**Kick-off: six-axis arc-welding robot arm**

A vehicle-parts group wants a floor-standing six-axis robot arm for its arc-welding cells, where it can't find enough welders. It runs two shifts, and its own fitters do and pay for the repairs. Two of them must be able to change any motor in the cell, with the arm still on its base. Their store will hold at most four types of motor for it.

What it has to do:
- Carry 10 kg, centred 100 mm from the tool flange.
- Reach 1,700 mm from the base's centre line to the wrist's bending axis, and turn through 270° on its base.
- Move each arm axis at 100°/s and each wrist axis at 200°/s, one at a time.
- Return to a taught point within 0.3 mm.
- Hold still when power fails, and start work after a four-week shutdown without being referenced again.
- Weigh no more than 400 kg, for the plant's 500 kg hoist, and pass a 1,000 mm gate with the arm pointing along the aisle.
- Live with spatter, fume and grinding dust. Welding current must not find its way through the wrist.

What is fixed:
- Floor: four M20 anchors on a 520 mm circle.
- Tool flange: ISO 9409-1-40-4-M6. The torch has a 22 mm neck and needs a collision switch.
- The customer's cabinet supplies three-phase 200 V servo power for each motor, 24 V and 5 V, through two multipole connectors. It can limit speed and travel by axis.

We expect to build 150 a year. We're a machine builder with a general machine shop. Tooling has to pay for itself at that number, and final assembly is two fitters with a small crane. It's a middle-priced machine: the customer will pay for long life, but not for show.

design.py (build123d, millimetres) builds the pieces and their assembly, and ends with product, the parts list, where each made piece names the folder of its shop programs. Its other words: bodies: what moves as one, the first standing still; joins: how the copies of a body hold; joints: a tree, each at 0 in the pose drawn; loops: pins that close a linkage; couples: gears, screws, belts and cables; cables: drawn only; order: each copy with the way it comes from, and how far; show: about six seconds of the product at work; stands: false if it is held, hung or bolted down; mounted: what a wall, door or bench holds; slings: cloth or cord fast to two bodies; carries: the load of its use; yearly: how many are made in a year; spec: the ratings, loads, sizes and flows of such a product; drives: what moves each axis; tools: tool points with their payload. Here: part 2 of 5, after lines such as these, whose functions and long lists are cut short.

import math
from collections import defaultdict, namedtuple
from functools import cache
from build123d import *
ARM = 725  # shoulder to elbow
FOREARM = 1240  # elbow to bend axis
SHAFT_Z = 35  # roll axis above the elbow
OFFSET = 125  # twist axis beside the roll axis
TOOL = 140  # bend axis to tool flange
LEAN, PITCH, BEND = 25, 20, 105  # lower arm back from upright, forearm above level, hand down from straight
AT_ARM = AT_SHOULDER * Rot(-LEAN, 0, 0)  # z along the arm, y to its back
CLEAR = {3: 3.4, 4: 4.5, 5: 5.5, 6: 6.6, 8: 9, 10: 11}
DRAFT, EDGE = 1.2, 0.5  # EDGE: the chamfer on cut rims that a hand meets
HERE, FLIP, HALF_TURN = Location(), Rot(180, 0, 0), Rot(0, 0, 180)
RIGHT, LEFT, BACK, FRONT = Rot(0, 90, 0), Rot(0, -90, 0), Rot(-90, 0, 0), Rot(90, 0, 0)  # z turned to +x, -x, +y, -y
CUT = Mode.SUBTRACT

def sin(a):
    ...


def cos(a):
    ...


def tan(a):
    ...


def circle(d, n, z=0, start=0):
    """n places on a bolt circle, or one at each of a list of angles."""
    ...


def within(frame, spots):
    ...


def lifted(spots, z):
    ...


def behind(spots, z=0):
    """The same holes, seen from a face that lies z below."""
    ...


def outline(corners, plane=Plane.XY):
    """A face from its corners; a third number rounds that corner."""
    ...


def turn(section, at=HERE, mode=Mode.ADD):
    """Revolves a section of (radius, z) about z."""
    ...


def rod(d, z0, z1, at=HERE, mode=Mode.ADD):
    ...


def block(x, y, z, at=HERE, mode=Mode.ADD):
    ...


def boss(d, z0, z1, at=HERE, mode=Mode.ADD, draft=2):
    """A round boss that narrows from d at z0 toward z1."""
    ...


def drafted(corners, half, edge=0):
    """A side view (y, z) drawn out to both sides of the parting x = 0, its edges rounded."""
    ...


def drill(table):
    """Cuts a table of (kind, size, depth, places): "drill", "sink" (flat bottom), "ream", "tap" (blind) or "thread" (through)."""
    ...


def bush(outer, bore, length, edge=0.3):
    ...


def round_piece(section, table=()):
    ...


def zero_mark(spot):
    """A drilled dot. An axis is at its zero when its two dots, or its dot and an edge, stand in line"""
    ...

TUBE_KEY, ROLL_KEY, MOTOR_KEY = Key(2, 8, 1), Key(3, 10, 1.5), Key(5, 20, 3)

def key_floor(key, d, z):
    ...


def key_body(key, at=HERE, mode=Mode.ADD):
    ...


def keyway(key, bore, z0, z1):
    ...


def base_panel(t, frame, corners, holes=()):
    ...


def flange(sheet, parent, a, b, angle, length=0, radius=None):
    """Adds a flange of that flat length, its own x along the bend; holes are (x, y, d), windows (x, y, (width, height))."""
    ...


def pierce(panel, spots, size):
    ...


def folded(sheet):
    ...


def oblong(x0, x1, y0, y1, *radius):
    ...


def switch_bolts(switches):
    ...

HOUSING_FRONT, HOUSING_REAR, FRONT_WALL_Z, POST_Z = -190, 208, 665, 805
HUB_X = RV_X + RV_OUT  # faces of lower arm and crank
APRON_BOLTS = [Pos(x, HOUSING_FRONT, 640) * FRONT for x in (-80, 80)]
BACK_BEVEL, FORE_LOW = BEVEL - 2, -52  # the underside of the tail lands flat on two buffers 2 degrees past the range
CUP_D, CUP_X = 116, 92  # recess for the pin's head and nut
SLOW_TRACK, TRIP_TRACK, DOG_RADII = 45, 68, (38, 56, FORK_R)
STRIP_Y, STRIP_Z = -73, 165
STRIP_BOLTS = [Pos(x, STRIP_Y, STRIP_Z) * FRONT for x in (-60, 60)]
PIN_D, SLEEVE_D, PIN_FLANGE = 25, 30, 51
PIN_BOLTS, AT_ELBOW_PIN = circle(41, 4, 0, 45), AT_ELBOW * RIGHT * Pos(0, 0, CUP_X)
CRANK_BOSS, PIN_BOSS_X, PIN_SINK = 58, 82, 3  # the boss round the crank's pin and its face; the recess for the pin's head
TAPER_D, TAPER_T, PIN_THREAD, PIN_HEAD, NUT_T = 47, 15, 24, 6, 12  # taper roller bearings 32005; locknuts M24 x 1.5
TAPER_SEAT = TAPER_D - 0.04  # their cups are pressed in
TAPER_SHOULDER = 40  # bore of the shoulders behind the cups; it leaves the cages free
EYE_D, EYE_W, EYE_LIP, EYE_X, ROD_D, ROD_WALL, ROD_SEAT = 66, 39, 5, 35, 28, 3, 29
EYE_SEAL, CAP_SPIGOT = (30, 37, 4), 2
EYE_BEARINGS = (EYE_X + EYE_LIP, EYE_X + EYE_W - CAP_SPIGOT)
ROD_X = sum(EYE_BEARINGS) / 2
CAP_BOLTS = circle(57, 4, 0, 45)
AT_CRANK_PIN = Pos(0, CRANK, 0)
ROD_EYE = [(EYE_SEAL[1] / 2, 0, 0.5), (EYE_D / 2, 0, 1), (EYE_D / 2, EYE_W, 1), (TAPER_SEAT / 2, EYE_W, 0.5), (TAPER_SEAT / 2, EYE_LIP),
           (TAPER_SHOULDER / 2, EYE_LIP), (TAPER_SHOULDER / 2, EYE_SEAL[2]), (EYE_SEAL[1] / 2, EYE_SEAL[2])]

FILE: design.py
EYE_PLUG = Pos(-EYE_D / 2, 0, ROD_X - EYE_X) * LEFT  # grease goes in between the two bearings
ROD_EYE_HOLES = [("tap", 4, 9, lifted(CAP_BOLTS, EYE_W)), ("thread", 6, (EYE_D - TAPER_D) / 2 + 1, [EYE_PLUG])]


def make_rod_eye():
    with BuildPart() as eye:
        turn(ROD_EYE)
        block((ROD_SEAT, EYE_D), (-EYE_D, EYE_D), (0, EYE_W), mode=CUT)  # the flat that the tube is welded to
        drill(ROD_EYE_HOLES)
    return eye.part


def make_rod_tube():
    with BuildPart() as tube:
        rod(ROD_D, ROD_SEAT, ARM - ROD_SEAT)
        rod(ROD_D - 2 * ROD_WALL, ROD_SEAT, ARM - ROD_SEAT, mode=CUT)
    return tube.part


EYE_CAP_T = EYE_SEAL[2]
EYE_CAP = [(TAPER_SHOULDER / 2, -CAP_SPIGOT), (TAPER_SEAT / 2 - 0.05, -CAP_SPIGOT, 0.5), (TAPER_SEAT / 2 - 0.05, 0), (EYE_D / 2, 0, 0.3), (EYE_D / 2, EYE_CAP_T, 0.5),
           (EYE_SEAL[1] / 2, EYE_CAP_T, 0.5), (EYE_SEAL[1] / 2, 0), (TAPER_SHOULDER / 2, 0)]
EYE_CAP_HOLES = [("drill", CLEAR[4], EYE_CAP_T, lifted(CAP_BOLTS, EYE_CAP_T))]


def make_eye_cap():
    return round_piece(EYE_CAP, EYE_CAP_HOLES)


TAIL_HALF, BOSS_X, CUP_BACK = 32, 58, 55  # elbow housing: its tail, its bearing bosses, the backs of the outer rings
BEARING_CAP = [(TAPER_SHOULDER / 2, CUP_BACK - BOSS_X), (TAPER_SEAT / 2 - 0.05, CUP_BACK - BOSS_X, 0.5), (TAPER_SEAT / 2 - 0.05, 0), (33, 0, 0.5), (33, 8, 1),
               (20, 8, 0.5), (20, 1), (17, 1), (17, 0), (TAPER_SHOULDER / 2, 0)]
BEARING_CAP_HOLES = [("drill", CLEAR[4], 8, lifted(CAP_BOLTS, 8))]


def make_bearing_cap():
    return round_piece(BEARING_CAP, BEARING_CAP_HOLES)


# Each spacer is finished to its measured bearing pair, to preload it by 0.03.
SLEEVES = {"Elbow spacer": 2 * (CUP_BACK - TAPER_T), "Elbow sleeve": CUP_X - CUP_BACK + 0.5, "Eye spacer": EYE_BEARINGS[1] - EYE_BEARINGS[0] - 2 * TAPER_T,
           "Crank sleeve": PIN_BOSS_X - EYE_BEARINGS[1], "Eye sleeve": EYE_BEARINGS[0] - TAIL_HALF}
PIN_GRIPS = {"Elbow pin": 2 * CUP_X + 0.5, "Tail pin": EYE_BEARINGS[1] + TAIL_HALF, "Crank pin": HUB_X - PIN_SINK - TAIL_HALF}


def sleeve_section(name):
    section = bush(SLEEVE_D - 0.02, PIN_D + 0.04, SLEEVES[name])
    return [p[:2] for p in section] if name == "Eye spacer" else section


def pin_section(name):
    """z = 0 under the head; the thread ends in a relief inside the last bore. The elbow's is screwed to the far cheek by a flange."""
    end, r, head = -PIN_GRIPS[name], PIN_D / 2 - 0.005, PIN_FLANGE / 2 if name == "Elbow pin" else SLEEVE_D / 2 - 0.01
    neck = [(r, CUP_BACK - CUP_X), (SLEEVE_D / 2 - 0.01, CUP_BACK - CUP_X, 0.5), (SLEEVE_D / 2 - 0.01, 0)] if name == "Elbow pin" else [(r, 0)]
    return [(0, end - NUT_T - 2), (PIN_THREAD / 2, end - NUT_T - 2, 1.2), (PIN_THREAD / 2, end), (PIN_THREAD / 2 - 1.2, end), (PIN_THREAD / 2 - 1.2, end + 3), (r, end + 3, 0.5),
            *neck, (head, 0), (head, PIN_HEAD, 1), (0, PIN_HEAD)]


def pin_head_holes(name):
    return [("drill", CLEAR[5], PIN_HEAD, lifted(PIN_BOLTS, PIN_HEAD)) if name == "Elbow pin" else ("drill", 4, 4, circle(18, 2, PIN_HEAD))]


def make_pin(name):
    return round_piece(pin_section(name), pin_head_holes(name))


def make_taper_bearing(inner):
    if inner:
        return round_piece([(PIN_D / 2, 0, 0.3), (14.9, 0), (14.9, 1.5), (19.1, 1.5), (21.96, 11.5), (18.3, 12.6), (18.3, TAPER_T), (PIN_D / 2, TAPER_T, 0.6)])
    return round_piece([(18.71, 0), (TAPER_D / 2, 0, 0.6), (TAPER_D / 2, 11.5), (22, 11.5)])


# ---------------------------------------------------------------- apron between housing and lower arm
APRON_HALF, APRON_T, APRON_FOOT, APRON_KNEE, STRIP_T = 105, 2, 622, 812, 4
PLEAT, PLEAT_R = 27, 3  # a pleat over the housing's front wall pays out 63 when the arm leans back, where 31 are needed


@cache
def apron_sheet():
    """It hangs from the strip on the arm, over a knee, to the strip on the housing."""
    y = HOUSING_FRONT
    corner = (AT_ARM * Pos(0, STRIP_Y, STRIP_Z - 17)).position
    slope, run = math.degrees(math.atan2(corner.Y - y, corner.Z - APRON_KNEE)), math.hypot(corner.Y - y, corner.Z - APRON_KNEE)
    knee, tuck = 40 * tan(slope / 2), (10 + APRON_T) * tan((slope - LEAN) / 2)
    sheet = base_panel(APRON_T, Pos(0, y, 0) * FRONT, oblong(-APRON_HALF, APRON_HALF, APRON_FOOT, FRONT_WALL_Z))
    low = panel = sheet.panels[0]
    rise = APRON_KNEE - knee - FRONT_WALL_Z - 4 * PLEAT_R - 2 * APRON_T
    for angle, length in ((-90, PLEAT), (180, PLEAT), (-90, rise)):
        panel = flange(sheet, panel, panel.corners[3], panel.corners[2], angle, length, PLEAT_R)
    middle = flange(sheet, panel, panel.corners[3], panel.corners[2], -slope, run - knee - tuck, 40)
    top = flange(sheet, middle, (0, run - knee - tuck), (2 * APRON_HALF, run - knee - tuck), slope - LEAN, 28 - tuck, 10)
    pierce(low, APRON_BOLTS, CLEAR[6])
    pierce(top, within(AT_ARM, STRIP_BOLTS), CLEAR[6])
    return sheet


def strip_sheet(upper):
    high, apart = (11, STRIP_BOLTS) if upper else (24, APRON_BOLTS)
    return base_panel(STRIP_T, HERE, oblong(-APRON_HALF, APRON_HALF, -high, high, 3), [(b.position.X, 0, CLEAR[6]) for b in apart])


def make_apron():
    return folded(apron_sheet())


# ---------------------------------------------------------------- elbow housing and forearm: origin on the elbow axis, y to the back
JOINT_Y, GEAR_Y, FORE_HIGH, ROOT_HALF, FORE_WALL = -100, 380, 112, 65, 8
AT_GEARS = Pos(0, GEAR_Y, SHAFT_Z) * BACK * Rot(0, 0, 180)  # z to the back, y up, x to the near side
AT_JOINT = Pos(0, JOINT_Y, 0) * BACK * Rot(0, 0, 180)
JOINT_FLANGE, GEAR_FLANGE, SCREW_LAND, PAN_LAND = 16, 14, 38, 33
JOINT_BOLTS = [AT_JOINT * Pos(x, z) for x in (-49, 49) for z in (-39, 52, 95)]
JOINT_DOWELS = [AT_JOINT * Pos(x, 74) for x in (-49, 49)]
GEAR_HALF, GEAR_LOW, GEAR_KNEE, GEAR_CROWN, GEAR_HIGH = 100, -55, 30, 58, 94
GEAR_OUTLINE = [(-GEAR_HALF, GEAR_LOW, 6), (GEAR_HALF, GEAR_LOW, 6), (GEAR_HALF, GEAR_KNEE, 20), (GEAR_CROWN, GEAR_HIGH, 12), (-GEAR_CROWN, GEAR_HIGH, 12), (-GEAR_HALF, GEAR_KNEE, 20)]
GEAR_BOLTS = [Pos(side * x, y) for side in (-1, 1) for x, y in ((88, -43), (88, 22), (53, 80))]
GEAR_DOWELS = [Pos(side * 88, -10) for side in (-1, 1)]
PAN_Z = SHAFT_Z + GEAR_LOW
PAN_BOLTS = [Pos(x, GEAR_Y - 7, PAN_Z) * FLIP for x in (-70, 70)]
KEEL_BOLTS = [Pos(0, y, FORE_LOW) * FLIP for y in (300, 345)]
ELBOW_BOSSES = [side * Pos(0, 0, BOSS_X) for side in (LEFT, RIGHT)]
LIFT_EYE = Pos(0, -30, FORE_HIGH + 14)
SWITCH_X, SWITCH_PAD = BOSS_X - 1, oblong(-16, 16, 25, TRIP_TRACK + 10, 4)  # a milled pad over the far boss holds both switches 3 from the dogs
LINK_SWITCHES = [Pos(SWITCH_X, 0, r) * RIGHT * Rot(0, 0, 90) for r in (SLOW_TRACK, TRIP_TRACK)]
INNER_SEAL, INNER_SEAL_X = (30, 47, 7), 27
ELBOW_PLUGS = [Rot(-60, 0, 0) * Pos(side * 39, 0, 33.5) for side in (-1, 1)]  # grease goes in between each bearing and its inner seal
CLIP_POST, POST_L = Pos(-ROOT_HALF, JOINT_Y + JOINT_FLANGE / 2, 74) * LEFT, 50  # it holds the tool conduit out past the fork
ELBOW_HOLES = [
    ("tap", 4, 10, [b * c for b in ELBOW_BOSSES for c in CAP_BOLTS]), ("ream", PIN_D, 2 * TAIL_HALF, [AT_CRANK_PIN * RIGHT * Pos(0, 0, TAIL_HALF)]),
    ("drill", CLEAR[8], JOINT_FLANGE + 2, behind(JOINT_BOLTS)), ("ream", 8, 10, behind(JOINT_DOWELS)),
    ("thread", 6, GEAR_FLANGE + 3, within(AT_GEARS, GEAR_BOLTS)), ("ream", 6, 8, within(AT_GEARS, GEAR_DOWELS)), ("tap", 5, 11, PAN_BOLTS), ("thread", 5, 9, KEEL_BOLTS),
    ("tap", 3, 8, switch_bolts(LINK_SWITCHES)), ("thread", 6, 12, lifted(ELBOW_PLUGS, 1)), ("tap", 5, 7.5, [CLIP_POST])]
LIFT_HOLE = [("drill", 14, 20, [LIFT_EYE * RIGHT * Pos(0, 0, 10)])]
ELBOW_PORTS = [Pos(0, y, z) * side * Pos(0, 0, TAIL_HALF - 2) for side in (RIGHT, LEFT) for y, z in ((325, -10), (325, 85), (-55, -30))]  # they hold the casting for milling, and are then plugged
PORT_HOLES = [("thread", 8, 8, ELBOW_PORTS)]
TUBE_BEARING, AT_STEADY = (25, 37, 7), Pos(0, JOINT_Y, SHAFT_Z) * FRONT  # 6805-2RS, one in each end wall; the front one keeps the roll tube from whirling, and a third closes the roll reducer
TUBE_SEAL = (25, 33, 6)  # in front of the rear one, its lip packed with grease: it keeps the grease in the gear case
TUBE_SEAT = [(0, -19), (16.5, -19), (16.5, -7), (18.52, -7), (18.52, -0.5), (19.02, 0), (19.02, 5), (0, 5)]
ELBOW_BORE = [(0, -BOSS_X - 5), (TAPER_SEAT / 2, -BOSS_X - 5), (TAPER_SEAT / 2, BOSS_X + 5), (0, BOSS_X + 5)]


def elbow_body(stock=0):
    """Machined faces stand 1 to 3 proud here, where the draft runs out."""
    with BuildPart() as body:
        add(drafted(oblong(JOINT_Y + 5, GEAR_Y - 5, FORE_LOW, FORE_HIGH), TAIL_HALF - 2, 6))
        add(drafted(oblong(JOINT_Y - 2 - stock, JOINT_Y + JOINT_FLANGE + 2, FORE_LOW, FORE_HIGH), ROOT_HALF))
        with BuildPart():
            add(drafted(oblong(GEAR_Y - GEAR_FLANGE - 3, GEAR_Y + 3 + stock, -60, 200), GEAR_HALF + 8))
            rim = [(-GEAR_HALF, GEAR_LOW - 2), (0, GEAR_LOW - 4.5), (GEAR_HALF, GEAR_LOW - 2), *GEAR_OUTLINE[2:4], (0, GEAR_HIGH + 2), *GEAR_OUTLINE[4:]]
            extrude(AT_GEARS * Pos(0, 0, -30) * outline(rim), 50, dir=(0, 1, 0), mode=Mode.INTERSECT)
        add(drafted([(-62, FORE_HIGH - 5), (2, FORE_HIGH - 5), (-14, FORE_HIGH + 32, 14), (-46, FORE_HIGH + 32, 14)], 8))
        extrude(outline(SWITCH_PAD, Plane.YZ.offset(SWITCH_X + stock)), SWITCH_X + stock - TAIL_HALF + 5, dir=(-1, 0, 0), taper=-2)
        for side in (LEFT, RIGHT):
            boss(69, 10, BOSS_X + stock, side)
            boss(46, 10, TAIL_HALF + stock, AT_CRANK_PIN * side)
    return body.part


def elbow_room(stock=0, reach=0):
    with BuildPart() as room:
        extrude(outline(oblong(JOINT_Y + JOINT_FLANGE, GEAR_Y - 18, FORE_LOW + 8, FORE_HIGH - 8, 10), Plane.YZ), TAIL_HALF - 9, both=True)
        rod(40, -30, 30, AT_CRANK_PIN * RIGHT, CUT)
        rod(TAPER_D - 2 * max(stock, 1), -BOSS_X - 3 - reach, BOSS_X + 3 + reach, RIGHT)
        for end in (AT_STEADY, AT_GEARS):
            rod(27, -20, 6 + reach, end)
    return room.part


def make_elbow_housing():
    with BuildPart() as housing:
        add(elbow_body())
        add(elbow_room(), mode=CUT)
        block((-200, 200), (JOINT_Y - 10, JOINT_Y), (-100, 200), mode=CUT)
        block((-200, 200), (GEAR_Y, GEAR_Y + 10), (-100, 200), mode=CUT)
        for side in (-1, 1):  # lands for the pan's wings
            extrude(outline([(side * PAN_LAND, PAN_Z - 12), (side * 140, PAN_Z - 12), (side * 140, PAN_Z), (side * PAN_LAND, PAN_Z, 6)], Plane.XZ.offset(-GEAR_Y)), 19, dir=(0, -1, 0), mode=CUT)
        for x in ((-80, -SCREW_LAND), (SCREW_LAND, 80)):
            block(x, (JOINT_Y + JOINT_FLANGE, JOINT_Y + JOINT_FLANGE + 8), (-100, 200), mode=CUT)
        turn(ELBOW_BORE, RIGHT, CUT)
        for end in (AT_STEADY, AT_GEARS):
            turn(TUBE_SEAT, end, CUT)
        drill(ELBOW_HOLES + LIFT_HOLE + PORT_HOLES)
    return housing.part


ROLL_CENTRE, ROLL_SEAT = 118, 18  # from the roll reducer's seat to the bend axis, and to the forearm's end
TIP_Y = -FOREARM + ROLL_CENTRE - ROLL_SEAT
AT_ROLL = Pos(0, -FOREARM + ROLL_CENTRE, SHAFT_Z) * FRONT  # z forward, y up
FORE_ROWS = [(JOINT_Y + 4, FORE_LOW, FORE_HIGH, ROOT_HALF + 1.5, 14), (-310, -42, 105, 62, 14), (-520, -31, 98, 58, 15), (-730, -25, 94, 56, 18), (-935, -36, 95, 58, 30), (TIP_Y - 4, -66, 100, ROOT_HALF + 1.5, 52)]  # y, low, high, half width, corner
ROLL_BOLTS, ROLL_DOWELS = circle(116, (32, 148, 212, 328), ROLL_SEAT), circle(112, 2, ROLL_SEAT, 90)
CHIN_BOLTS = [Pos(x, -80, ROLL_SEAT) for x in (-14, 14)]
HATCH = Pos(58, -600, 34) * RIGHT  # the core's way out, on the far side
HATCH_BOLTS = circle(72, 4, 0, 45)
FORE_CLIP = Pos(-61, -862, 74) * LEFT
CORE_PLUGS = [Pos(-x, y, 30) * LEFT for x, y in ((63, -1030), (ROOT_HALF, -1105))]  # they close the holes that the last core sand is blown out of
SPOT_D, SPOT_DEPTH = 13, 1.5  # their heads seat on spot faces
SPOT_FACES = [("sink", SPOT_D, SPOT_DEPTH, CORE_PLUGS)]
BELLY_PADS, PAD_HALF = ((-865, -35), (-1010, -50)), 28  # y and underside of two pads for the user's equipment, their holes blanked by screws
BELLY_SCREWS = [Pos(0, y, z) * Rot(0, -side * DRAFT, 0) * Pos(side * 16, 0) * FLIP for y, z in BELLY_PADS for side in (-1, 1)]
FOREARM_HOLES = [
    ("tap", 8, 17, JOINT_BOLTS), ("ream", 8, 11, JOINT_DOWELS), ("tap", 6, 13, within(AT_ROLL, ROLL_BOLTS)), ("ream", 5, 9, within(AT_ROLL, ROLL_DOWELS)), ("tap", 4, 10, within(AT_ROLL, CHIN_BOLTS)),
    ("thread", 4, 11, within(HATCH, HATCH_BOLTS)), ("thread", 5, 16, [FORE_CLIP]), ("thread", 6, 12, CORE_PLUGS), ("thread", 6, 17, BELLY_SCREWS)]


def lofted(rows, wall=0):
    """A smooth body through rounded sections that lean in from the parting x = 0."""
    faces = []
    for y, low, high, half, r in rows:
        low, high, half, r = low + wall, high - wall, half - wall, r - wall
        lean = half * tan(DRAFT + 0.3)
        faces.append(outline([(0, low), (half, low + lean, r), (half, high - lean, r), (0, high), (-half, high - lean, r), (-half, low + lean, r)], Plane.XZ.offset(-y)))
    return Solid.make_loft([f.outer_wire() for f in faces])


def forearm_body():
    with BuildPart() as body:
        add(lofted(FORE_ROWS))
        boss(90, -8, 0, HATCH, draft=10)
        for spot in (FORE_CLIP, *CORE_PLUGS):
            boss(22 if spot is FORE_CLIP else 16, -10, 0, spot, draft=10)
        for y, z in BELLY_PADS:
            add(drafted([(y - 11, z, 3), (y + 11, z, 3), (y + 11, z + 14), (y - 11, z + 14)], PAD_HALF))
        block((-ROOT_HALF, ROOT_HALF), (TIP_Y - 10, 0), (-80, 120), mode=Mode.INTERSECT)  # flats at both ends
    return body.part


def forearm_room(reach=0):
    with BuildPart() as room:
        add(lofted(FORE_ROWS, FORE_WALL))
        block((-80, 80), (TIP_Y + 20, JOINT_Y - 26), (-80, 120), mode=Mode.INTERSECT)
        extrude(outline(oblong(-36, 36, -24, 86, 12), Plane.XZ.offset(-JOINT_Y - 6 - reach)), 40 + reach)
        rod(96, -10, ROLL_SEAT + 6 + reach, AT_ROLL)
        rod(56, -20, 4 + reach, HATCH)
    return room.part


def make_forearm():
    with BuildPart() as forearm:
        add(forearm_body())
        add(forearm_room(), mode=CUT)
        block((-80, 80), (TIP_Y, JOINT_Y), (-80, 120), mode=Mode.INTERSECT)
        drill(FOREARM_HOLES + SPOT_FACES)
    return forearm.part


HATCH_COVER = base_panel(2, HERE, oblong(-34, 34, -34, 34, 12), [(b.position.X, b.position.Y, CLEAR[4]) for b in HATCH_BOLTS])


def make_chin_cover():
    """It rounds off the belly in front of the forearm's end, under the wrist."""
    with BuildPart() as chin:
        revolve(Pos(0, -46, ROLL_SEAT) * outline([(0, 0), (54, 0), (54, 32, 30), (0, 32)], Plane.XZ), Axis((0, -46, 0), (0, 0, 1)))
        rod(2 * 66, 0, 100, mode=CUT)
        block((-60, 60), (-40, 60), (0, 100), mode=CUT)
        drill([("drill", CLEAR[4], 60, lifted(CHIN_BOLTS, 60)), ("sink", 8.5, 50, lifted(CHIN_BOLTS, 60))])
    return chin.part


# ---------------------------------------------------------------- wrist motors and spur gears: z = 0 on the elbow housing's rear face
MODULE, FACE, BACKLASH = 1, 10, 0.08  # at 3000 rpm the teeth run at 5.3 to 6.9 m/s; each pinion passes through its motor's seat, and past the wheels behind its own
Stage = namedtuple("Stage", "teeth angle z shaft hub plugs")  # z: where the teeth begin; plugs: how far the motor is turned from plugs up
STAGES = {"Roll": Stage(44, 90, 12, 25, 38, -90), "Bend": Stage(39, -26, 35, 15, 28, -90), "Twist": Stage(34, 210, 56, 8, 20, 90)}
WHEEL_HUBS = {"Roll": 10, "Bend": 9, "Twist": 7.5}  # each stops 2 short of the bearing or bush before it: all three shafts are held at the wrist, and float here
WHEEL_KEYS = {"Roll": (ROLL_KEY, 0), "Bend": (TUBE_KEY, -4)}  # each key and its middle; the twist wheel is cross-pinned
CROSS_PIN, DOG_POINT, INNER_STAGES = 3, 2.5, ("Bend", "Twist")  # the bend wheel's screw has a dog point, which stands in the tube's wall
CASE_FLOOR, CASE_TOP, CASE_FLANGE, PINION_END = 72, 82, 10, 77
SMALL_BOLTS = circle(70, 4, 0, 45)  # 60 mm servo flange: 50 spigot, four M5 on 70
SMALL_FLANGE, SMALL_SPIGOT, SMALL_SHAFT, WRIST_MOTOR, SMALL_MOTOR = 8, 50, 14, 155, 130
MOTOR_SEATS = {name: Rot(0, 0, s.angle) * Pos(MODULE * s.teeth, 0, CASE_TOP) for name, s in STAGES.items()}
AT_MOTORS = {name: MOTOR_SEATS[name] * Rot(0, 0, s.plugs - s.angle) for name, s in STAGES.items()}
CASE_HALF, CASE_LOW, CASE_KNEE, CASE_CROWN, CASE_HIGH, CASE_WALL = 75, -54, 20, 38, 82, 7
CASE_PLUG = Pos(CASE_HALF, -17, 45) * RIGHT  # grease is filled in here
CASE_HOLES = [("drill", CLEAR[6], CASE_FLANGE, behind(GEAR_BOLTS)), ("ream", 6, CASE_FLANGE, behind(GEAR_DOWELS)), ("thread", 5, CASE_TOP - CASE_FLOOR, [m * b for m in AT_MOTORS.values() for b in SMALL_BOLTS]),
              ("thread", 8, CASE_WALL + 3, [CASE_PLUG])]


def case_outline(wall=0):
    """Round the three motors' flanges."""
    half = [(CASE_HALF - wall, CASE_LOW + wall), (CASE_HALF - wall, CASE_KNEE - wall / 4), (CASE_CROWN - wall / 2, CASE_HIGH - wall)]
    return [(x, y, 15 - wall) for x, y in half + [(-x, y) for x, y in half[::-1]]]


def gear_room():
    with BuildPart() as room:
        extrude(outline(case_outline(CASE_WALL), Plane.XY.offset(-3)), CASE_FLOOR + 3, taper=DRAFT)
    return room.part


def gear_case_body(stock=0):
    with BuildPart() as case:
        extrude(outline(GEAR_OUTLINE), CASE_FLANGE, taper=DRAFT)
        extrude(outline(case_outline()), CASE_TOP + stock, taper=DRAFT)
        if stock:
            extrude(outline(GEAR_OUTLINE), -stock)
    return case.part


def make_gear_case():
    with BuildPart() as case:
        add(gear_case_body())
        add(gear_room(), mode=CUT)
        for seat in MOTOR_SEATS.values():
            rod(SMALL_SPIGOT + 0.02, -11, 1, seat, CUT)
        drill(CASE_HOLES)
    return case.part


def gear_outline(teeth):
    """Involute teeth of 20 degrees, one of them on +x."""
    pitch, involute = MODULE * teeth / 2, lambda a: math.tan(a) - a
    base, root, tip = pitch * cos(20), pitch - 1.25 * MODULE, pitch + MODULE + 0.1
    radii = [root, pitch, tip]
    halves = [(math.pi * MODULE - BACKLASH) / (4 * pitch) + involute(math.radians(20)) - involute(math.acos(min(base / r, 1))) for r in radii]
    flank = lambda k, side: [(r * math.cos(2 * math.pi * k / teeth + side * h), r * math.sin(2 * math.pi * k / teeth + side * h)) for r, h in zip(radii, halves)][::-side]
    edges = []
    for k in range(teeth):
        rise, fall = flank(k, -1), flank(k, 1)
        edges += [Edge.make_three_point_arc(*rise), Edge.make_line(rise[-1], fall[0]), Edge.make_three_point_arc(*fall), Edge.make_line(fall[-1], flank(k + 1, -1)[0])]
    return Wire(edges)


def gear_section(name, pinion):
    """The blank, z = 0 where the teeth begin. A wheel's hub lies in front of its teeth, a pinion's behind them."""
    s = STAGES[name]
    tip = MODULE * (s.teeth / 2 + 1)
    if pinion:
        return [(SMALL_SHAFT / 2 + 0.005, 0, 0.5), (tip, 0), (tip, FACE), (13, FACE), (13, PINION_END - s.z, 0.5), (SMALL_SHAFT / 2 + 0.005, PINION_END - s.z, 0.5)]
    r, hub = s.shaft / 2 + 0.005, WHEEL_HUBS[name]
    return [(r, -hub, 0.3), (s.hub / 2, -hub, 0.5), (s.hub / 2, 0), (tip, 0), (tip, FACE), (r, FACE, 0.3)]


def gear_screw(name, pinion):
    """Where the set screw or pin meets the shaft; a pinion's lies under a tooth gap if its number of teeth is even."""
    s = STAGES[name]
    if pinion:
        return Rot(0, 0, -180 / s.teeth) * Pos(-SMALL_SHAFT / 2, 0, PINION_END - 8 - s.z) * LEFT
    return Pos(-s.shaft / 2, 0, -WHEEL_HUBS[name] / 2) * LEFT


def gear_holes(name, pinion):
    s = STAGES[name]
    wall = 6 if pinion else (s.hub - s.shaft) / 2
    size = ("thread", 5, wall + 1.5) if pinion or name == "Roll" else ("thread", 4, wall + 1.5) if name == "Bend" else ("drill", CROSS_PIN, s.hub)
    return [(*size, lifted([gear_screw(name, pinion)], wall))]


def gear_key(name, pinion):
    """The key that a gear is broached for and its shaft's diameter, if it has one."""
    return (MOTOR_KEY, SMALL_SHAFT) if pinion else (WHEEL_KEYS[name][0], STAGES[name].shaft) if name in WHEEL_KEYS else None


def make_gear(name, pinion):
    with BuildPart() as gear:
        turn(gear_section(name, pinion))
        extrude(Face(Wire.make_circle(MODULE * (STAGES[name].teeth / 2 + 2)), [gear_outline(STAGES[name].teeth)]), FACE, dir=(0, 0, 1), mode=CUT)
        if gear_key(name, pinion):
            keyway(*gear_key(name, pinion), -FACE - 2, PINION_END)
        drill(gear_holes(name, pinion))
    return gear.part


def make_small_motor_case(length):
    with BuildPart() as case:  # winding, brake and encoder, one behind the other
        extrude(outline(oblong(-30, 30, -30, 30, 4)), SMALL_FLANGE)
        turn([(0, -3), (25, -3, 0.5), (25, 1), (29, 1), (29, length - 70, 0.5), (28, length - 70), (28, length - 69), (29, length - 69), (29, length - 30, 0.5), (27, length - 30), (27, length, 3), (0, length)])
        turn([(0, -3), (SMALL_SHAFT / 2 + 0.05, -3), (SMALL_SHAFT / 2 + 0.05, 11.9), (15.5, 11.9), (15.5, length - 74.9), (0, length - 74.9)], mode=CUT)
        for z in (length - 85, length - 16):  # keyed plugs for power and encoder
            block((-9, 9), (26, 40), (z - 11, z + 11))
        drill([("drill", CLEAR[5], SMALL_FLANGE, lifted(SMALL_BOLTS, SMALL_FLANGE))])
    return case.part


def make_small_motor_rotor(length):
    with BuildPart() as rotor:
        turn([(0, -30), (SMALL_SHAFT / 2, -30, 0.5), (SMALL_SHAFT / 2, 12), (15, 12), (15, length - 75), (0, length - 75)])
        key_body(MOTOR_KEY, key_floor(MOTOR_KEY, SMALL_SHAFT, -18))
    return rotor.part


# ---------------------------------------------------------------- wrist reducers: z = 0 on the circular spline's seat, the output toward +z
Wave = namedtuple("Wave", "d ring pcd bolts pitch cup floor boss bore out_pcd screw out_screw hub_d hub_z bearing bearing_z key pin")
WAVE_20 = Wave(70, 7.5, 62, 12, 50.8, 21.3, 5.4, 32, 16, 24, 3, 4, 20.9, -12.2, (30, 55, 10, 41.5, 4.8), 23, TUBE_KEY, (3, 24))
WAVE_25 = Wave(85, 10, 75, 8, 63.5, 21.8, 6.5, 40, 20, 30, 4, 5, 34, -17, (40, 65, 10, 52, 3.8), 26, ROLL_KEY, (4, 45))
BEND_SEAT, FLANGE_Z, FLANGE_T, PLATE_Z = 48, 52, 12, -13
AT_BEND, AT_TWIST = RIGHT * Pos(0, 0, BEND_SEAT), FLIP * Pos(0, 0, TOOL - FLANGE_Z)
NECK_D, CAP_Z, ROLL_CAP_Z, ROLL_OUT_Z = 78, 39, 43, 52
CAP_PILOT, CLAMP_GAP = 2, 0.3  # a cap is centred on its bearing's outer ring; cap and flange stop short of housing and hub, so that their screws squeeze the rings
NECK_TOP, HUB_TOP, ROLL_TOP, ROLL_HUB_TOP = [z - CLAMP_GAP for z in (33 - CAP_PILOT, 36, 36 - CAP_PILOT, 39)]
STUB_BEARING, STUB_Z = (12, 18, 4), 24  # 6701 in the output hub: the second bearing of the bend input shaft
NECK_SHOULDER, PIN_IN_NECK = 47, 6  # bore of the shoulder under the output bearing's outer ring; how far the spline's pins reach into the neck
PIN_IN_HOUSING = WAVE_20.pin[1] - PIN_IN_NECK + PLATE_Z + 1  # depth of their holes in wrist and hand

def wave_bolts(w, z=0):
    return circle(w.pcd, w.bolts, z, 180 / w.bolts)


def spline_pins(w, z=0):
    """On axes 5 and 6, two spring pins tie neck, circular spline and input plate to their housing."""
    return circle(w.pcd, 2, z) if w is WAVE_20 else []


def cup_bolts(w, z=0):
    return circle(w.out_pcd, 8, z, 22.5)


def cup_pins(w, z=0):
    """Four spring pins between the screws carry the torque from the cup through hub and flange."""
    return circle(w.out_pcd, 4, z)


def cup_floor(w):
    return w.cup - w.floor


def make_circular_spline(w):
    return round_piece(bush(w.d, 1.002 * w.pitch, -w.ring, 0.4), [("drill", CLEAR[w.screw], w.ring, wave_bolts(w)), ("drill", w.pin[0], w.ring, spline_pins(w))])


def make_flexspline(w):
    r, t, b = 0.4965 * w.pitch, 0.012 * w.pitch, w.boss / 2
    return round_piece([(w.bore / 2, w.cup), (b, w.cup), (b, w.cup - t / 2), (r - 4 * t, w.cup - t / 2), (r - t / 2, w.cup - 4 * t), (r - t / 2, t), (r, 0), (r, -w.ring), (r - 1.5 * t, -w.ring),
                        (r - 1.5 * t, w.cup - 4.5 * t), (r - 4.5 * t, w.cup - 1.5 * t), (b, w.cup - 1.5 * t), (b, cup_floor(w)), (w.bore / 2, cup_floor(w))],
                       [("drill", CLEAR[w.out_screw], w.floor, cup_bolts(w, w.cup)), ("drill", w.pin[0], w.floor, cup_pins(w, w.cup))])


def wave_screw(w, shaft):
    return Pos(-shaft / 2, 0, -w.ring - 2.5) * LEFT


def make_wave_generator(w, shaft):
    r, race, nose = 0.477 * w.pitch, 0.41 * w.pitch, shaft / 2 + 2
    with BuildPart() as generator:
        turn([(shaft / 2, w.hub_z), (nose, w.hub_z), (nose, w.hub_z + 0.3), (w.hub_d / 2, w.hub_z + 0.3), (w.hub_d / 2, 0.3 - w.ring), (race - 1.4, 0.3 - w.ring), (race - 1.4, -w.ring / 2),
              (race + 1.4, -w.ring / 2), (race + 1.4, 0.3 - w.ring), (r, 0.3 - w.ring), (r, 0), (shaft / 2, 0)])
        keyway(w.key, shaft, w.hub_z, 0)
        drill([("thread", w.screw, (w.hub_d - shaft) / 2 + 1, lifted([wave_screw(w, shaft)], (w.hub_d - shaft) / 2))])
    return generator.part


def crossed_rollers(bore, d, b, pitch, roller, inner):
    p, h, c = pitch / 2, 0.707 * roller, b / 2
    if inner:
        return [(bore / 2, 0, b / 20), (p - 0.25, 0), (p - 0.25, c - h), (p + 0.2, c - h), (p + 0.2 + h, c), (p + 0.2, c + h), (p - 0.25, c + h), (p - 0.25, b), (bore / 2, b, b / 20)]
    return [(p + 0.25, 0), (d / 2, 0, b / 20), (d / 2, b, b / 20), (p + 0.25, b), (p + 0.25, c + h), (p + 0.25 + h, c), (p + 0.25, c - h)]


def make_output_bearing(w, inner):
    return round_piece(crossed_rollers(*w.bearing, inner))


INPUT_PLATE = [(10.52, -19, 0.4), (21.98, -19, 0.5), (21.98, PLATE_Z), (34.98, PLATE_Z, 0.5), (34.98, -7.5, 0.5), (26, -7.5), (26, -8.5), (11.5, -8.5), (11.5, -12.7), (9, -12.7), (9, -14), (10.52, -14)]
NECK = [(35.01, PLATE_Z + 0.3, 0.5), (NECK_D / 2, PLATE_Z + 0.3, 0.5), (NECK_D / 2, NECK_TOP, 0.5), (27.51, NECK_TOP, 0.4), (27.51, 23), (NECK_SHOULDER / 2, 23),
        (NECK_SHOULDER / 2, 21.9), (26.2, 19.2), (26.2, 0), (35.01, 0)]
NECK_CAP = [(23, 33), (27.51, 33), (27.51, 33 - CAP_PILOT, 0.4), (NECK_D / 2, 33 - CAP_PILOT, 0.5), (NECK_D / 2, CAP_Z, 1), (21, CAP_Z, 0.4), (21, 34), (23, 34)]
OUTPUT_HUB = [(6.5, 18, 0.3), (7.99, 18, 0.4), (7.99, 21.3), (18, 21.3), (18, 23), (14.995, 23), (14.995, HUB_TOP, 0.5), (9.02, HUB_TOP, 0.3), (9.02, STUB_Z), (8, STUB_Z), (8, STUB_Z - 0.5), (6.5, STUB_Z - 0.5)]
ROLL_PLATE = [(16.5, -26), (25, -26, 1), (25, -18), (42.48, -18, 0.5), (42.48, -10, 0.5), (32.5, -10), (32.5, -11), (18.52, -11, 0.5), (18.52, -24), (16.5, -24)]
ROLL_HOUSING = [(42.51, -17, 0.5), (46, -17, 1), (46, ROLL_SEAT), (64, ROLL_SEAT, 0.5), (64, 30, 2), (50, 30), (50, ROLL_TOP, 0.5), (32.51, ROLL_TOP, 0.4), (32.51, 26), (29.5, 26), (29.5, 23), (32.8, 23), (32.8, 0), (42.51, 0)]
ROLL_CAP = [(28, 36), (32.51, 36), (32.51, 36 - CAP_PILOT, 0.4), (50, 36 - CAP_PILOT, 0.5), (50, ROLL_CAP_Z, 1), (26, ROLL_CAP_Z, 0.4), (26, 37), (28, 37)]
ROLL_HUB = [(8.5, 18), (9.99, 18, 0.4), (9.99, 21.8), (20, 21.8), (23.5, 24), (23.5, 26), (19.995, 26), (19.995, ROLL_HUB_TOP, 0.5), (8.5, ROLL_HUB_TOP, 0.3)]
ROLL_FLANGE = [(20.01, 36, 0.3), (22.49, 36, 0.3), (22.49, 44), (52, 44, 1), (52, ROLL_OUT_Z, 1), (10.99, ROLL_OUT_Z), (10.99, ROLL_OUT_Z + 3, 0.4), (8.5, ROLL_OUT_Z + 3), (8.5, 39), (20.01, 39)]
TOOL_BOLTS, TOOL_DOWEL = circle(40, 4, FLANGE_Z, 45), circle(40, 1, FLANGE_Z)  # ISO 9409-1-40-4-M6
NECK_PLUG, ROLL_PLUG = Pos(0, NECK_D / 2, 11) * BACK, Pos(-64, 0, 23) * LEFT  # grease reaches the teeth and the output bearing through these
FLANGE_HOLES = [("tap", 6, 7.5, TOOL_BOLTS), ("ream", 6, 7, TOOL_DOWEL), ("tap", 4, 6, behind(cup_bolts(WAVE_20, 36))), ("drill", WAVE_20.pin[0], 4.5, behind(cup_pins(WAVE_20, 36))), zero_mark(Pos(24.99, 0, 41.7) * RIGHT)]
INPUT_PLATE_HOLES = [("drill", d, 5.5, spots(WAVE_20, -7.5)) for d, spots in ((CLEAR[3], wave_bolts), (WAVE_20.pin[0], spline_pins))]
NECK_HOLES = [("drill", CLEAR[3], NECK_TOP, wave_bolts(WAVE_20, NECK_TOP)), ("drill", WAVE_20.pin[0], PIN_IN_NECK, behind(spline_pins(WAVE_20))), ("thread", 6, 13.5, [NECK_PLUG])]
NECK_CAP_HOLES = [("drill", CLEAR[3], 6 + CAP_PILOT, wave_bolts(WAVE_20, CAP_Z)), zero_mark(Pos(NECK_D / 2, 0, CAP_Z - 3) * RIGHT)]
OUTPUT_HUB_HOLES = [("drill", d, HUB_TOP - WAVE_20.cup, spots(WAVE_20, HUB_TOP)) for d, spots in ((4.3, cup_bolts), (WAVE_20.pin[0], cup_pins))]
ROLL_PLATE_HOLES = [("drill", CLEAR[4], 8, wave_bolts(WAVE_25, -10))]
ROLL_HOUSING_HOLES = [("drill", CLEAR[4], ROLL_TOP, wave_bolts(WAVE_25, ROLL_TOP)), ("drill", CLEAR[6], 12, lifted(ROLL_BOLTS, 12)), ("ream", 5, 12, lifted(ROLL_DOWELS, 12)), ("drill", 5, 35.5, [ROLL_PLUG]), ("tap", 6, 10, [ROLL_PLUG])]
ROLL_CAP_HOLES = [("thread", 4, 7 + CAP_PILOT, wave_bolts(WAVE_25, ROLL_CAP_Z)), zero_mark(Pos(0, 50, ROLL_CAP_Z - 3) * BACK)]
ROLL_HUB_HOLES = [("drill", d, ROLL_HUB_TOP - WAVE_25.cup, spots(WAVE_25, ROLL_HUB_TOP)) for d, spots in ((CLEAR[5], cup_bolts), (WAVE_25.pin[0], cup_pins))]
ROLL_FLANGE_HOLES = [("drill", CLEAR[5], 13, cup_bolts(WAVE_25, ROLL_OUT_Z)), ("drill", WAVE_25.pin[0], 13, cup_pins(WAVE_25, ROLL_OUT_Z)), zero_mark(Pos(0, 52, ROLL_OUT_Z - 5) * BACK)]


def flange_section(bore):
    """The output flange of axes 5 and 6; that of axis 5 lets the cross shaft through."""
    return [(15.01, 33, 0.3), (17.49, 33, 0.3), (17.49, FLANGE_Z - FLANGE_T), (24.99, FLANGE_Z - FLANGE_T, 0.5), (24.99, FLANGE_Z, 0.5), (12.505, FLANGE_Z, 0.5), (12.505, FLANGE_Z - 6), (bore / 2, FLANGE_Z - 6), (bore / 2, 36), (15.01, 36)]


def make_flange(bore):
    return round_piece(flange_section(bore), FLANGE_HOLES)


# ---------------------------------------------------------------- shafts and mitre gears
Mitre = namedtuple("Mitre", "module teeth face hub back screw screw_z key_z")  # back: from the cones' apex to the hub's end
BIG_MITRE, SMALL_MITRE = Mitre(1.25, 32, 7, 24, 29, 4, 25.5, 24.8), Mitre(1, 20, 4, 14, 18, 0, 14.8, 0)  # the big one is keyed, the small one cross-pinned
SLIDING_MITRE = SMALL_MITRE._replace(screw=3, key_z=13)  # keyed on the far end of the cross shaft, and locked where its shim puts it
MITRE_BACKLASH, SHIM_T, RETAINER_T = 0.08, 0.5, 1.5  # each mesh is set by a shim behind a mitre gear, chosen at assembly in steps of 0.05
Circlip = namedtuple("Circlip", "d t groove slot lug back hole")  # DIN 471; groove and slot: the diameter and the width of its seat
CROSS_CLIP = Circlip(8, 0.8, 7.6, 0.9, 3.2, 1.5, 1.2)
# Bend shaft and cross shaft are each located both ways by one ball bearing: a retainer holds its outer ring, and the gear its inner ring, against a collar or a circlip.
MID_BEARING, MID_Y = (15, 24, 5), BIG_MITRE.back + RETAINER_T  # 6802
CROSS_BEARING, CROSS_SPACER = (8, 16, 5), 2.5  # 688
CROSS_X = SMALL_MITRE.back + CROSS_SPACER + SHIM_T
BEND_COLLAR_Y, CROSS_CLIP_X = MID_Y + MID_BEARING[2] + RETAINER_T, CROSS_X + CROSS_BEARING[2] + SHIM_T
BEND_JOURNAL, BEND_COLLAR = (15.008, MID_Y, BEND_COLLAR_Y), (16, BEND_COLLAR_Y, BEND_COLLAR_Y + 8)  # m5; the collar is the drawn tube, left unground
COLLAR_L, COLLAR_PLAY = 8, 0.05  # the twist shaft is located at the front bush, between its gear's shim and a bonded collar
Retainer = namedtuple("Retainer", "d bore bolts")
RETAINERS = {"Bend": Retainer(44, 22, circle(34, 4, 0, 45)), "Cross": Retainer(32, 14.4, circle(24, 2))}
LongShaft = namedtuple("LongShaft", "d bore front rear")  # ends, along y from the bend axis
REAR = FOREARM + GEAR_Y
SHAFTS = {"Roll": LongShaft(25, 19.6, ROLL_CENTRE, REAR + STAGES["Roll"].z + FACE), "Bend": LongShaft(15, 10.6, 20, REAR + STAGES["Bend"].z + FACE), "Twist": LongShaft(8, 0, 7.5, REAR + STAGES["Twist"].z + FACE)}
GUIDES, GUIDE_L, LEAD_IN = (520, 900, 1270), 15, 0.5  # guide bushes that keep the inner shafts from whirling; the chamfer of the long shafts' ends
BEND_END = BEND_SEAT + STUB_Z + STUB_BEARING[2] + 0.5
BEND_SHAFT = [(4.3, 18), (5.995, 18, 0.3), (5.995, 28.5), (6.004, 29), (6.004, 34), (7.25, 34), (7.25, BEND_SEAT + WAVE_20.hub_z), (5.995, BEND_SEAT + WAVE_20.hub_z), (5.995, BEND_END, 0.5), (4.3, BEND_END)]
TWIST_SEAT = TOOL - FLANGE_Z
TWIST_SHAFT = [(0, 7.5), (3.995, 7.5, 0.3), (3.995, 30), (4.004, 31), (4.004, 39), (5.25, 39), (5.25, TWIST_SEAT - 20), (6.004, TWIST_SEAT - 20, 0.3), (6.004, TWIST_SEAT - 14), (7.25, TWIST_SEAT - 14), (7.25, TWIST_SEAT + WAVE_20.hub_z),  # bearing seats m5
               (5.995, TWIST_SEAT + WAVE_20.hub_z), (5.995, TWIST_SEAT, 0.3), (0, TWIST_SEAT)]
CROSS_ENDS = (-CROSS_CLIP_X - 2.5, OFFSET - 7.5)
HALF_TOOTH = 180 / SMALL_MITRE.teeth


def pin_holes(*spots):
    """Cross holes in an 8 mm shaft, each as (z, angle)."""
    return [("drill", CROSS_PIN, 8, [Rot(0, 0, a) * Pos(4, 0, z) * RIGHT for z, a in spots])]


WHEEL_SEATS = {name: Pos(0, 0, REAR + s.z) * gear_screw(name, False) for name, s in STAGES.items()}
GLUE_HOLES = {name: ("drill", 2, 3.5, [Pos(-SHAFTS[name].d / 2, 0, y + GUIDE_L / 2) * LEFT for y in GUIDES]) for name in ("Roll", "Bend")}  # a gauge rod holds each guide while epoxy is pressed in here
SHAFT_HOLES = {"Roll": [GLUE_HOLES["Roll"]], "Bend": [GLUE_HOLES["Bend"], ("ream", DOG_POINT, 3, [WHEEL_SEATS["Bend"]])], "Twist": pin_holes((SMALL_MITRE.screw_z, HALF_TOOTH), (WHEEL_SEATS["Twist"].position.Z, 0))}
SHAFT_KEYS = {"Roll": [(ROLL_KEY, ROLL_CENTRE - WAVE_25.hub_z / 2)], "Bend": [(TUBE_KEY, BIG_MITRE.key_z)], "Twist": []}
for name, (key, z) in WHEEL_KEYS.items():
    SHAFT_KEYS[name].append((key, REAR + STAGES[name].z + z))
BEND_INPUT_KEYS, TWIST_INPUT_KEYS = [(TUBE_KEY, BIG_MITRE.key_z), (TUBE_KEY, BEND_SEAT + WAVE_20.hub_z / 2)], [(TUBE_KEY, TWIST_SEAT + WAVE_20.hub_z / 2)]
ROLL_JOURNAL = (25.012, ROLL_CENTRE - WAVE_25.hub_z, ROLL_CENTRE - WAVE_25.hub_z + TUBE_BEARING[2])  # m5 in the front bearing, which alone locates the roll shaft
CROSS_SHAFT_HOLES, CROSS_KEYS = pin_holes((-SMALL_MITRE.screw_z, 90 - BEND)), [(TUBE_KEY, OFFSET - SLIDING_MITRE.key_z)]
LANDS = {"Roll": [ROLL_JOURNAL], "Bend": [BEND_JOURNAL, BEND_COLLAR], "Twist": []}  # what stands over a shaft's diameter, each as (d, from, to)
CROSS_GROOVE = (CROSS_CLIP.groove, -CROSS_CLIP_X - CROSS_CLIP.t, CROSS_CLIP.slot - CROSS_CLIP_X - CROSS_CLIP.t)
TWIST_SHAFT_HOLES = pin_holes((SMALL_MITRE.screw_z, HALF_TOOTH))


def bush_seats(bore, start, end):
    """A drawn tube's ends are ground out 0.03 under the size of their bushes."""
    return [(bore + 0.37, start, start + 12), (bore + 0.37, end - 12, end)]


def make_shaft(d, bore, start, end, table, keys=(), lead_in=0, lands=(), groove=None):
    with BuildPart() as shaft:
        rod(d - 0.005, start, end)
        if lead_in:
            chamfer(shaft.edges().filter_by(GeomType.CIRCLE), lead_in)
        for land in lands:
            rod(*land)
        if groove:
            turn(oblong(groove[0] / 2, d, *groove[1:]), mode=CUT)
        if bore:
            rod(bore, start, end, mode=CUT)
            for seat, z0, z1 in bush_seats(bore, start, end):
                rod(seat, z0, z1, mode=CUT)
        for key, z in keys:
            key_body(key, key_floor(key, d, z), CUT)
        drill(table)
    return shaft.part


def long_shaft(name):
    return make_shaft(*SHAFTS[name], SHAFT_HOLES[name], SHAFT_KEYS[name], LEAD_IN, LANDS[name])


def retainer_holes(name):
    return [("drill", d, RETAINER_T, lifted(spots, RETAINER_T)) for d, spots in ((RETAINERS[name].bore, [HERE]), (CLEAR[3], RETAINERS[name].bolts))]


def make_retainer(name):
    with BuildPart() as retainer:
        rod(RETAINERS[name].d, 0, RETAINER_T)
        drill(retainer_holes(name))
    return retainer.part


def input_shaft(section, keys, table=()):
    with BuildPart() as shaft:
        turn(section)
        for key, z in keys:
            key_body(key, key_floor(key, 12, z), CUT)
        drill(table)
    return shaft.part


def mitre_screw(g, bore):
    return Pos(-bore / 2, 0, g.screw_z) * LEFT


def make_mitre(g, bore):
    """The cones' apex is the origin and the hub lies toward +z; one tooth lies on +x."""
    cone = g.module * g.teeth / 2 / sin(45)
    near = (cone - g.face) / cone
    at = lambda rise, share: ((cone + rise) * sin(45) * share, (cone - rise) * sin(45) * share)
    tip, root = 0.9 * g.module, -1.25 * g.module
    with BuildPart() as gear:
        turn([(bore / 2, at(root, near)[1]), at(root, near), at(tip, near), at(tip, 1), at(root - 0.3, 1), (g.hub / 2, at(root - 0.3, 1)[1]), (g.hub / 2, g.back - 0.5), (bore / 2 + 1.4, g.back - 0.5), (bore / 2 + 1.4, g.back), (bore / 2, g.back)])
        flank = [(rise, math.pi * g.module / 4 + MITRE_BACKLASH / 4 + rise * tan(20) + 0.045 * rise * rise / g.module) for rise in (root, 0, 1.5 * g.module)]
        corners = [(rise, side * wide) for side, run in ((-1, flank), (1, flank[::-1])) for rise, wide in run]
        ends = [Face(Wire.make_polygon([(at(rise, share)[0], wide * share, at(rise, share)[1]) for rise, wide in corners])) for share in (near - 0.1, 1.1)]
        gap = Solid.make_loft([f.outer_wire() for f in ends], ruled=True)
        add([Rot(0, 0, 360 * (k + 0.5) / g.teeth) * gap for k in range(g.teeth)], mode=CUT)
        if g.screw:
            keyway(TUBE_KEY, bore, 0, g.back)
        size = ("thread", g.screw, (g.hub - bore) / 2 + 1) if g.screw else ("drill", CROSS_PIN, g.hub)
        drill([(*size, lifted([mitre_screw(g, bore)], (g.hub - bore) / 2))])
    return gear.part


# ---------------------------------------------------------------- wrist and hand housings
WRIST_ROOT, WRIST_NOSE, WRIST_NEAR, WRIST_FAR = ROLL_CENTRE - ROLL_OUT_Z, -52, 36, BEND_SEAT + PLATE_Z
WRIST_ROWS = [(WRIST_ROOT + 2, -51, 51, 51, 48), (38, -52, 57, 43, 32), (8, -56, 63, 38, 20), (-22, -54, 62, 37, 16), (WRIST_NOSE - 2, -38, 46, 35, 14)]
AT_ROLL_FACE = Pos(0, ROLL_CENTRE, 0) * FRONT
AT_NOSE, AT_SIDE = Pos(0, WRIST_NOSE, 0) * FRONT, LEFT * Pos(0, 0, WRIST_NEAR)
NOSE_BOLTS, SIDE_BOLTS = circle(56, 4, 0, 45), circle(56, 4, 0, 45)
TOOL_INLET, TOOL_OUTLET = Pos(-38, 37, -29) * LEFT, Pos(-26, 37, 50)  # a drilled way for the sensor's lead
WRIST_PLUG = Pos(0, -20, 60)  # grease for the mitre gears
NOSE_BORE, SIDE_BORE, POCKET = 46, 44, MID_Y - WRIST_NOSE
MITRE_WAY = Pos(WRIST_FAR, BIG_MITRE.screw_z, 0) * RIGHT  # the set screw of the bend shaft's gear is reached here; the input plate closes it
AT_RETAINERS = {"Bend": AT_NOSE * Pos(0, 0, -POCKET), "Cross": AT_SIDE * Pos(0, 0, CROSS_X - WRIST_NEAR) * FLIP}
WRIST_HOLES = [("tap", 5, 15, behind(within(AT_ROLL_FACE, cup_bolts(WAVE_25, ROLL_OUT_Z)))), ("drill", WAVE_25.pin[0], 9, behind(within(AT_ROLL_FACE, cup_pins(WAVE_25, ROLL_OUT_Z)))), ("tap", 3, 9, within(AT_BEND, wave_bolts(WAVE_20, PLATE_Z))),
               ("drill", WAVE_20.pin[0], PIN_IN_HOUSING, within(AT_BEND, spline_pins(WAVE_20, PLATE_Z))), ("tap", 4, 7, within(AT_NOSE, NOSE_BOLTS) + within(AT_SIDE, SIDE_BOLTS)),
               ("drill", CLEAR[4], WRIST_FAR - NOSE_BORE / 2 + 1, [MITRE_WAY])]
RETAINER_TAPS = [("tap", 3, 7.5, within(AT_RETAINERS["Bend"], RETAINERS["Bend"].bolts))]
WRIST_WAYS = [("sink", 25, 10, lifted([TOOL_INLET], 10)), ("tap", 12, 9, [TOOL_INLET]), ("sink", 16, 10, lifted([TOOL_OUTLET], 10)), ("drill", 6.75, 80, [TOOL_OUTLET]), ("tap", 8, 8, [TOOL_OUTLET]),
              ("sink", 10, 4, lifted([WRIST_PLUG], 4)), ("drill", 5, 39, [WRIST_PLUG]), ("tap", 6, 10, [WRIST_PLUG])]
NOSE_ROOM = [(0, 5), (NOSE_BORE / 2, 5), (NOSE_BORE / 2, -POCKET), (12.02, -POCKET), (12.02, -POCKET - MID_BEARING[2]), (11, -POCKET - MID_BEARING[2]), (11, WRIST_NOSE - WRIST_ROOT - 5), (0, WRIST_NOSE - WRIST_ROOT - 5)]
NECK_LAND, SIDE_LAND = NECK_D + 4, 68


def wrist_body():
    return lofted(WRIST_ROWS)


def make_wrist_housing():
    with BuildPart() as housing:
        add(wrist_body())
        block((-70, 70), (WRIST_NOSE, WRIST_ROOT), (-70, 70), mode=Mode.INTERSECT)
        rod(NECK_LAND, WRIST_FAR, 60, RIGHT, CUT)
        rod(SIDE_LAND, 0, 30, AT_SIDE, CUT)
        rod(SIDE_BORE, -60, 60, RIGHT, CUT)
        turn(NOSE_ROOM, AT_NOSE, CUT)
        drill(WRIST_HOLES + WRIST_WAYS + RETAINER_TAPS)
    return housing.part


def lid_section(d, bore, spigot, seat=0):
    """A round cover with a spigot; seat: the outside of a ball bearing in its end."""
    nose, floor = RETAINERS["Cross"].d / 2, CROSS_BEARING[2] - spigot
    inner = [(0, floor + 4), (seat / 2 - 0.8, floor + 4), (seat / 2 - 0.8, floor), (seat / 2, floor), (seat / 2, -spigot, 0.3), (nose, -spigot, 0.5), (nose, -3)] if seat else [(0, -3)]
    return [*inner, (bore / 2 - 0.03, -3, 0.5), (bore / 2 - 0.03, 0), (d / 2, 0, 0.3), (d / 2, 5, 1.5), (0, 5)]


HAND_R, HAND_NEAR, HAND_FAR, HAND_FOOT, HAND_BORE, HAND_WALL = 37, -34, 38, TWIST_SEAT + PLATE_Z, 54, -18
HAND_BOLTS = circle(63, 4, 0, 45)
AT_HAND_LID, AT_HAND_FLANGE = RIGHT * Pos(0, 0, HAND_FAR), Pos(-OFFSET, 0, 0) * AT_BEND
NOSE_COVER, SIDE_COVER, HAND_COVER = lid_section(66, NOSE_BORE, 3), lid_section(66, SIDE_BORE, WRIST_NEAR - CROSS_X, 16.04), lid_section(73, HAND_BORE, 3)
WRIST_COVER_HOLES, HAND_COVER_HOLES = [("drill", CLEAR[4], 5, lifted(NOSE_BOLTS, 5))], [("drill", CLEAR[4], 5, lifted(HAND_BOLTS, 5))]
SIDE_COVER_HOLES = [*WRIST_COVER_HOLES, ("tap", 3, 7.5, within(AT_SIDE.inverse() * AT_RETAINERS["Cross"], RETAINERS["Cross"].bolts))]
FLANGE_X, HAND_SEAT = BEND_SEAT + FLANGE_Z - OFFSET, SHIM_T + CROSS_BEARING[2]
CROSS_JOURNAL = (8.006, OFFSET + HAND_WALL - HAND_SEAT - 1, OFFSET + HAND_WALL - SHIM_T)  # k5, longer than the far bearing, which so finds its own place on the cross shaft
HAND_ROOM = [(0, -40), (25.01, -40), (25.01, FLANGE_X), (6.5, FLANGE_X), (6.5, HAND_WALL - HAND_SEAT), (8.02, HAND_WALL - HAND_SEAT), (8.02, HAND_WALL), (HAND_BORE / 2, HAND_WALL), (HAND_BORE / 2, 45), (0, 45)]
HAND_SHAFTWAY = [(0, 20), (11.02, 20), (11.02, 42), (SIDE_BORE / 2, 42), (SIDE_BORE / 2, 80), (0, 80)]
HAND_PLUG = Pos(-SLIDING_MITRE.screw_z, -HAND_R, 0) * FRONT  # grease for the mitre gears; the sliding one's set screw is reached here
HAND_HOLES = [("drill", CLEAR[6], HAND_WALL - FLANGE_X, behind(within(AT_HAND_FLANGE, TOOL_BOLTS))), ("ream", 6, HAND_WALL - FLANGE_X, behind(within(AT_HAND_FLANGE, TOOL_DOWEL))),
              ("tap", 4, 8, within(AT_HAND_LID, HAND_BOLTS)), ("tap", 3, 9, within(AT_TWIST, wave_bolts(WAVE_20, PLATE_Z))), ("drill", WAVE_20.pin[0], PIN_IN_HOUSING, within(AT_TWIST, spline_pins(WAVE_20, PLATE_Z))),
              ("thread", 6, HAND_R - HAND_BORE / 2 + 1, [HAND_PLUG])]


def hand_body(stock=0):
    """Two barrels; the parting holds both their axes."""
    with BuildPart() as body:
        turn([(0, HAND_NEAR - stock), (HAND_R, HAND_NEAR - stock), (HAND_R, HAND_FAR + stock), (0, HAND_FAR + stock)], RIGHT)
        turn([(0, 0), (31, 0), (33, 38), (NECK_D / 2, 56), (NECK_D / 2, HAND_FOOT + stock), (0, HAND_FOOT + stock)], FLIP)
    return body.part


def make_hand_housing():
    with BuildPart() as hand:
        add(hand_body())
        turn(HAND_ROOM, RIGHT, CUT)
        turn(HAND_SHAFTWAY, FLIP, CUT)
        drill(HAND_HOLES)
    return hand.part


# ---------------------------------------------------------------- torch holder: z = 0 on its insulating disc, toward the work; y forward
BRACKET_T, SENSOR_Y, SENSOR_D, SENSOR_H, NOSE_D, NOSE_Z, TORCH_Y, CLAMP_D, CLAMP_H, TORCH_D = 8, 135, 66, 76, 44, 36, 205, 38, 48, 22
SENSOR_BOLTS, NOSE_SCREWS = within(Pos(0, SENSOR_Y), circle(56, 4, 0, 45)), within(Pos(0, SENSOR_Y, NOSE_Z), circle(26, 2))
SENSOR_DOWEL, NOSE_DOWELS = within(Pos(0, SENSOR_Y), circle(56, 1)), within(Pos(0, SENSOR_Y, NOSE_Z), circle(26, 2, 0, 90))
CLAMP_SCREWS, CLAMP_DOWELS, AT_CLAMP = circle(30, (30, 150, 270)), circle(30, (210, 330)), Pos(0, TORCH_Y, NOSE_Z)
CLAMP_BOLTS = within(AT_CLAMP, CLAMP_SCREWS)
TORCH_WAY, TORCH_INDEX = 12, AT_CLAMP * Pos(0, 8.5)  # the torch butts on the arm round this hole, and a pin clocks it
CLAMP_SCREW = Pos(0, TORCH_D / 2, CLAMP_H * 0.6) * BACK
# No metal joins holder and flange: a disc, four bushes and a glass-epoxy dowel keep welding current out of the wrist
DISC_T, DISC_D, PILOT_STEM = 3, 54, 12
BUSH_D, BUSH_L, BUSH_RIM, BUSH_RIM_T, TOOL_WASHER_T = 8, 10, 13, 1.5, 1.6
INSULATING_DISC = [(0, -DISC_T - 5), (12.495, -DISC_T - 5, 0.8), (12.495, -DISC_T), (DISC_D / 2, -DISC_T, 0.3), (DISC_D / 2, 0, 0.3),  # 25 h7 for the recess of ISO 9409-1-40; the stem is pressed into the bracket
                   (PILOT_STEM / 2 + 0.025, 0), (PILOT_STEM / 2 + 0.025, BRACKET_T, 0.5), (0, BRACKET_T)]
DISC_HOLES = [("drill", BUSH_D + 0.1, DISC_T, lifted(TOOL_BOLTS, -FLANGE_Z)), ("ream", 6, DISC_T, lifted(TOOL_DOWEL, -FLANGE_Z))]
SENSOR_INLET = Pos(0, SENSOR_Y - SENSOR_D / 2, -SENSOR_H + 12) * FRONT
BRACKET = [(-27, -27, 26), (27, -27, 26), (27, 25, 20), (14, 50, 20), (14, 85, 20), (35, 108, 20), (35, SENSOR_Y + 35, 34), (-35, SENSOR_Y + 35, 34), (-35, 108, 20), (-14, 85, 20), (-14, 50, 20), (-27, 25, 20)]
BRACKET_HOLES = [("drill", BUSH_D + 0.1, BRACKET_T, lifted(TOOL_BOLTS, BRACKET_T - FLANGE_Z)), ("ream", 6, BRACKET_T, lifted(TOOL_DOWEL, BRACKET_T - FLANGE_Z)),
                 ("ream", PILOT_STEM, BRACKET_T, [Pos(0, 0, BRACKET_T)]), ("ream", 4, BRACKET_T, lifted(SENSOR_DOWEL, BRACKET_T)), ("drill", CLEAR[4], BRACKET_T, lifted(SENSOR_BOLTS, BRACKET_T))]
SENSOR_SEAT = ("drill", NOSE_D + 0.02, BRACKET_T, [Pos(0, SENSOR_Y, BRACKET_T)])
TORCH_ARM_T = 6
TORCH_ARM = [(-20, SENSOR_Y - 19, 16), (20, SENSOR_Y - 19, 16), (20, SENSOR_Y + 14, 10), (9, SENSOR_Y + 28, 10), (9, TORCH_Y - 26, 10), (20, TORCH_Y - 14, 10), (20, TORCH_Y + 20, 19), (-20, TORCH_Y + 20, 19),
             (-20, TORCH_Y - 14, 10), (-9, TORCH_Y - 26, 10), (-9, SENSOR_Y + 28, 10), (-20, SENSOR_Y + 14, 10)]
TORCH_ARM_HOLES = [(kind, d, TORCH_ARM_T, lifted(spots, TORCH_ARM_T)) for kind, d, spots in (
    ("drill", TORCH_WAY, [AT_CLAMP]), ("drill", CLEAR[5], NOSE_SCREWS), ("drill", CLEAR[3], CLAMP_BOLTS), ("ream", 4, NOSE_DOWELS), ("ream", 3, [*within(AT_CLAMP, CLAMP_DOWELS), TORCH_INDEX]))]
TORCH_CLAMP = bush(CLAMP_D, TORCH_D, CLAMP_H, 1)
TORCH_CLAMP_HOLES = [("tap", 3, 8, behind(CLAMP_SCREWS)), ("ream", 3, 5, behind(CLAMP_DOWELS)), ("thread", 6, 9, lifted([CLAMP_SCREW], (CLAMP_D - TORCH_D) / 2))]


def flat_piece(corners, z, t, table):
    with BuildPart() as piece:
        extrude(outline(corners, Plane.XY.offset(z)), t)
        drill(table)
    return piece.part


def make_collision_sensor():
    r = SENSOR_D / 2
    with BuildPart() as sensor:
        turn([(0, -SENSOR_H), (r, -SENSOR_H, 2), (r, -10), (r - 2, -10), (r - 2, -7), (r + 1, -7), (r + 1, 0), (NOSE_D / 2, 0), (NOSE_D / 2, 26), (NOSE_D / 2 - 3, 30), (NOSE_D / 2 - 3, NOSE_Z), (0, NOSE_Z)], Pos(0, SENSOR_Y))
        rod(10, -2, 10, SENSOR_INLET)
        drill([("tap", 4, 7, SENSOR_BOLTS), ("tap", 5, 10, NOSE_SCREWS), ("ream", 4, 6.5, SENSOR_DOWEL + NOSE_DOWELS)])
    return sensor.part
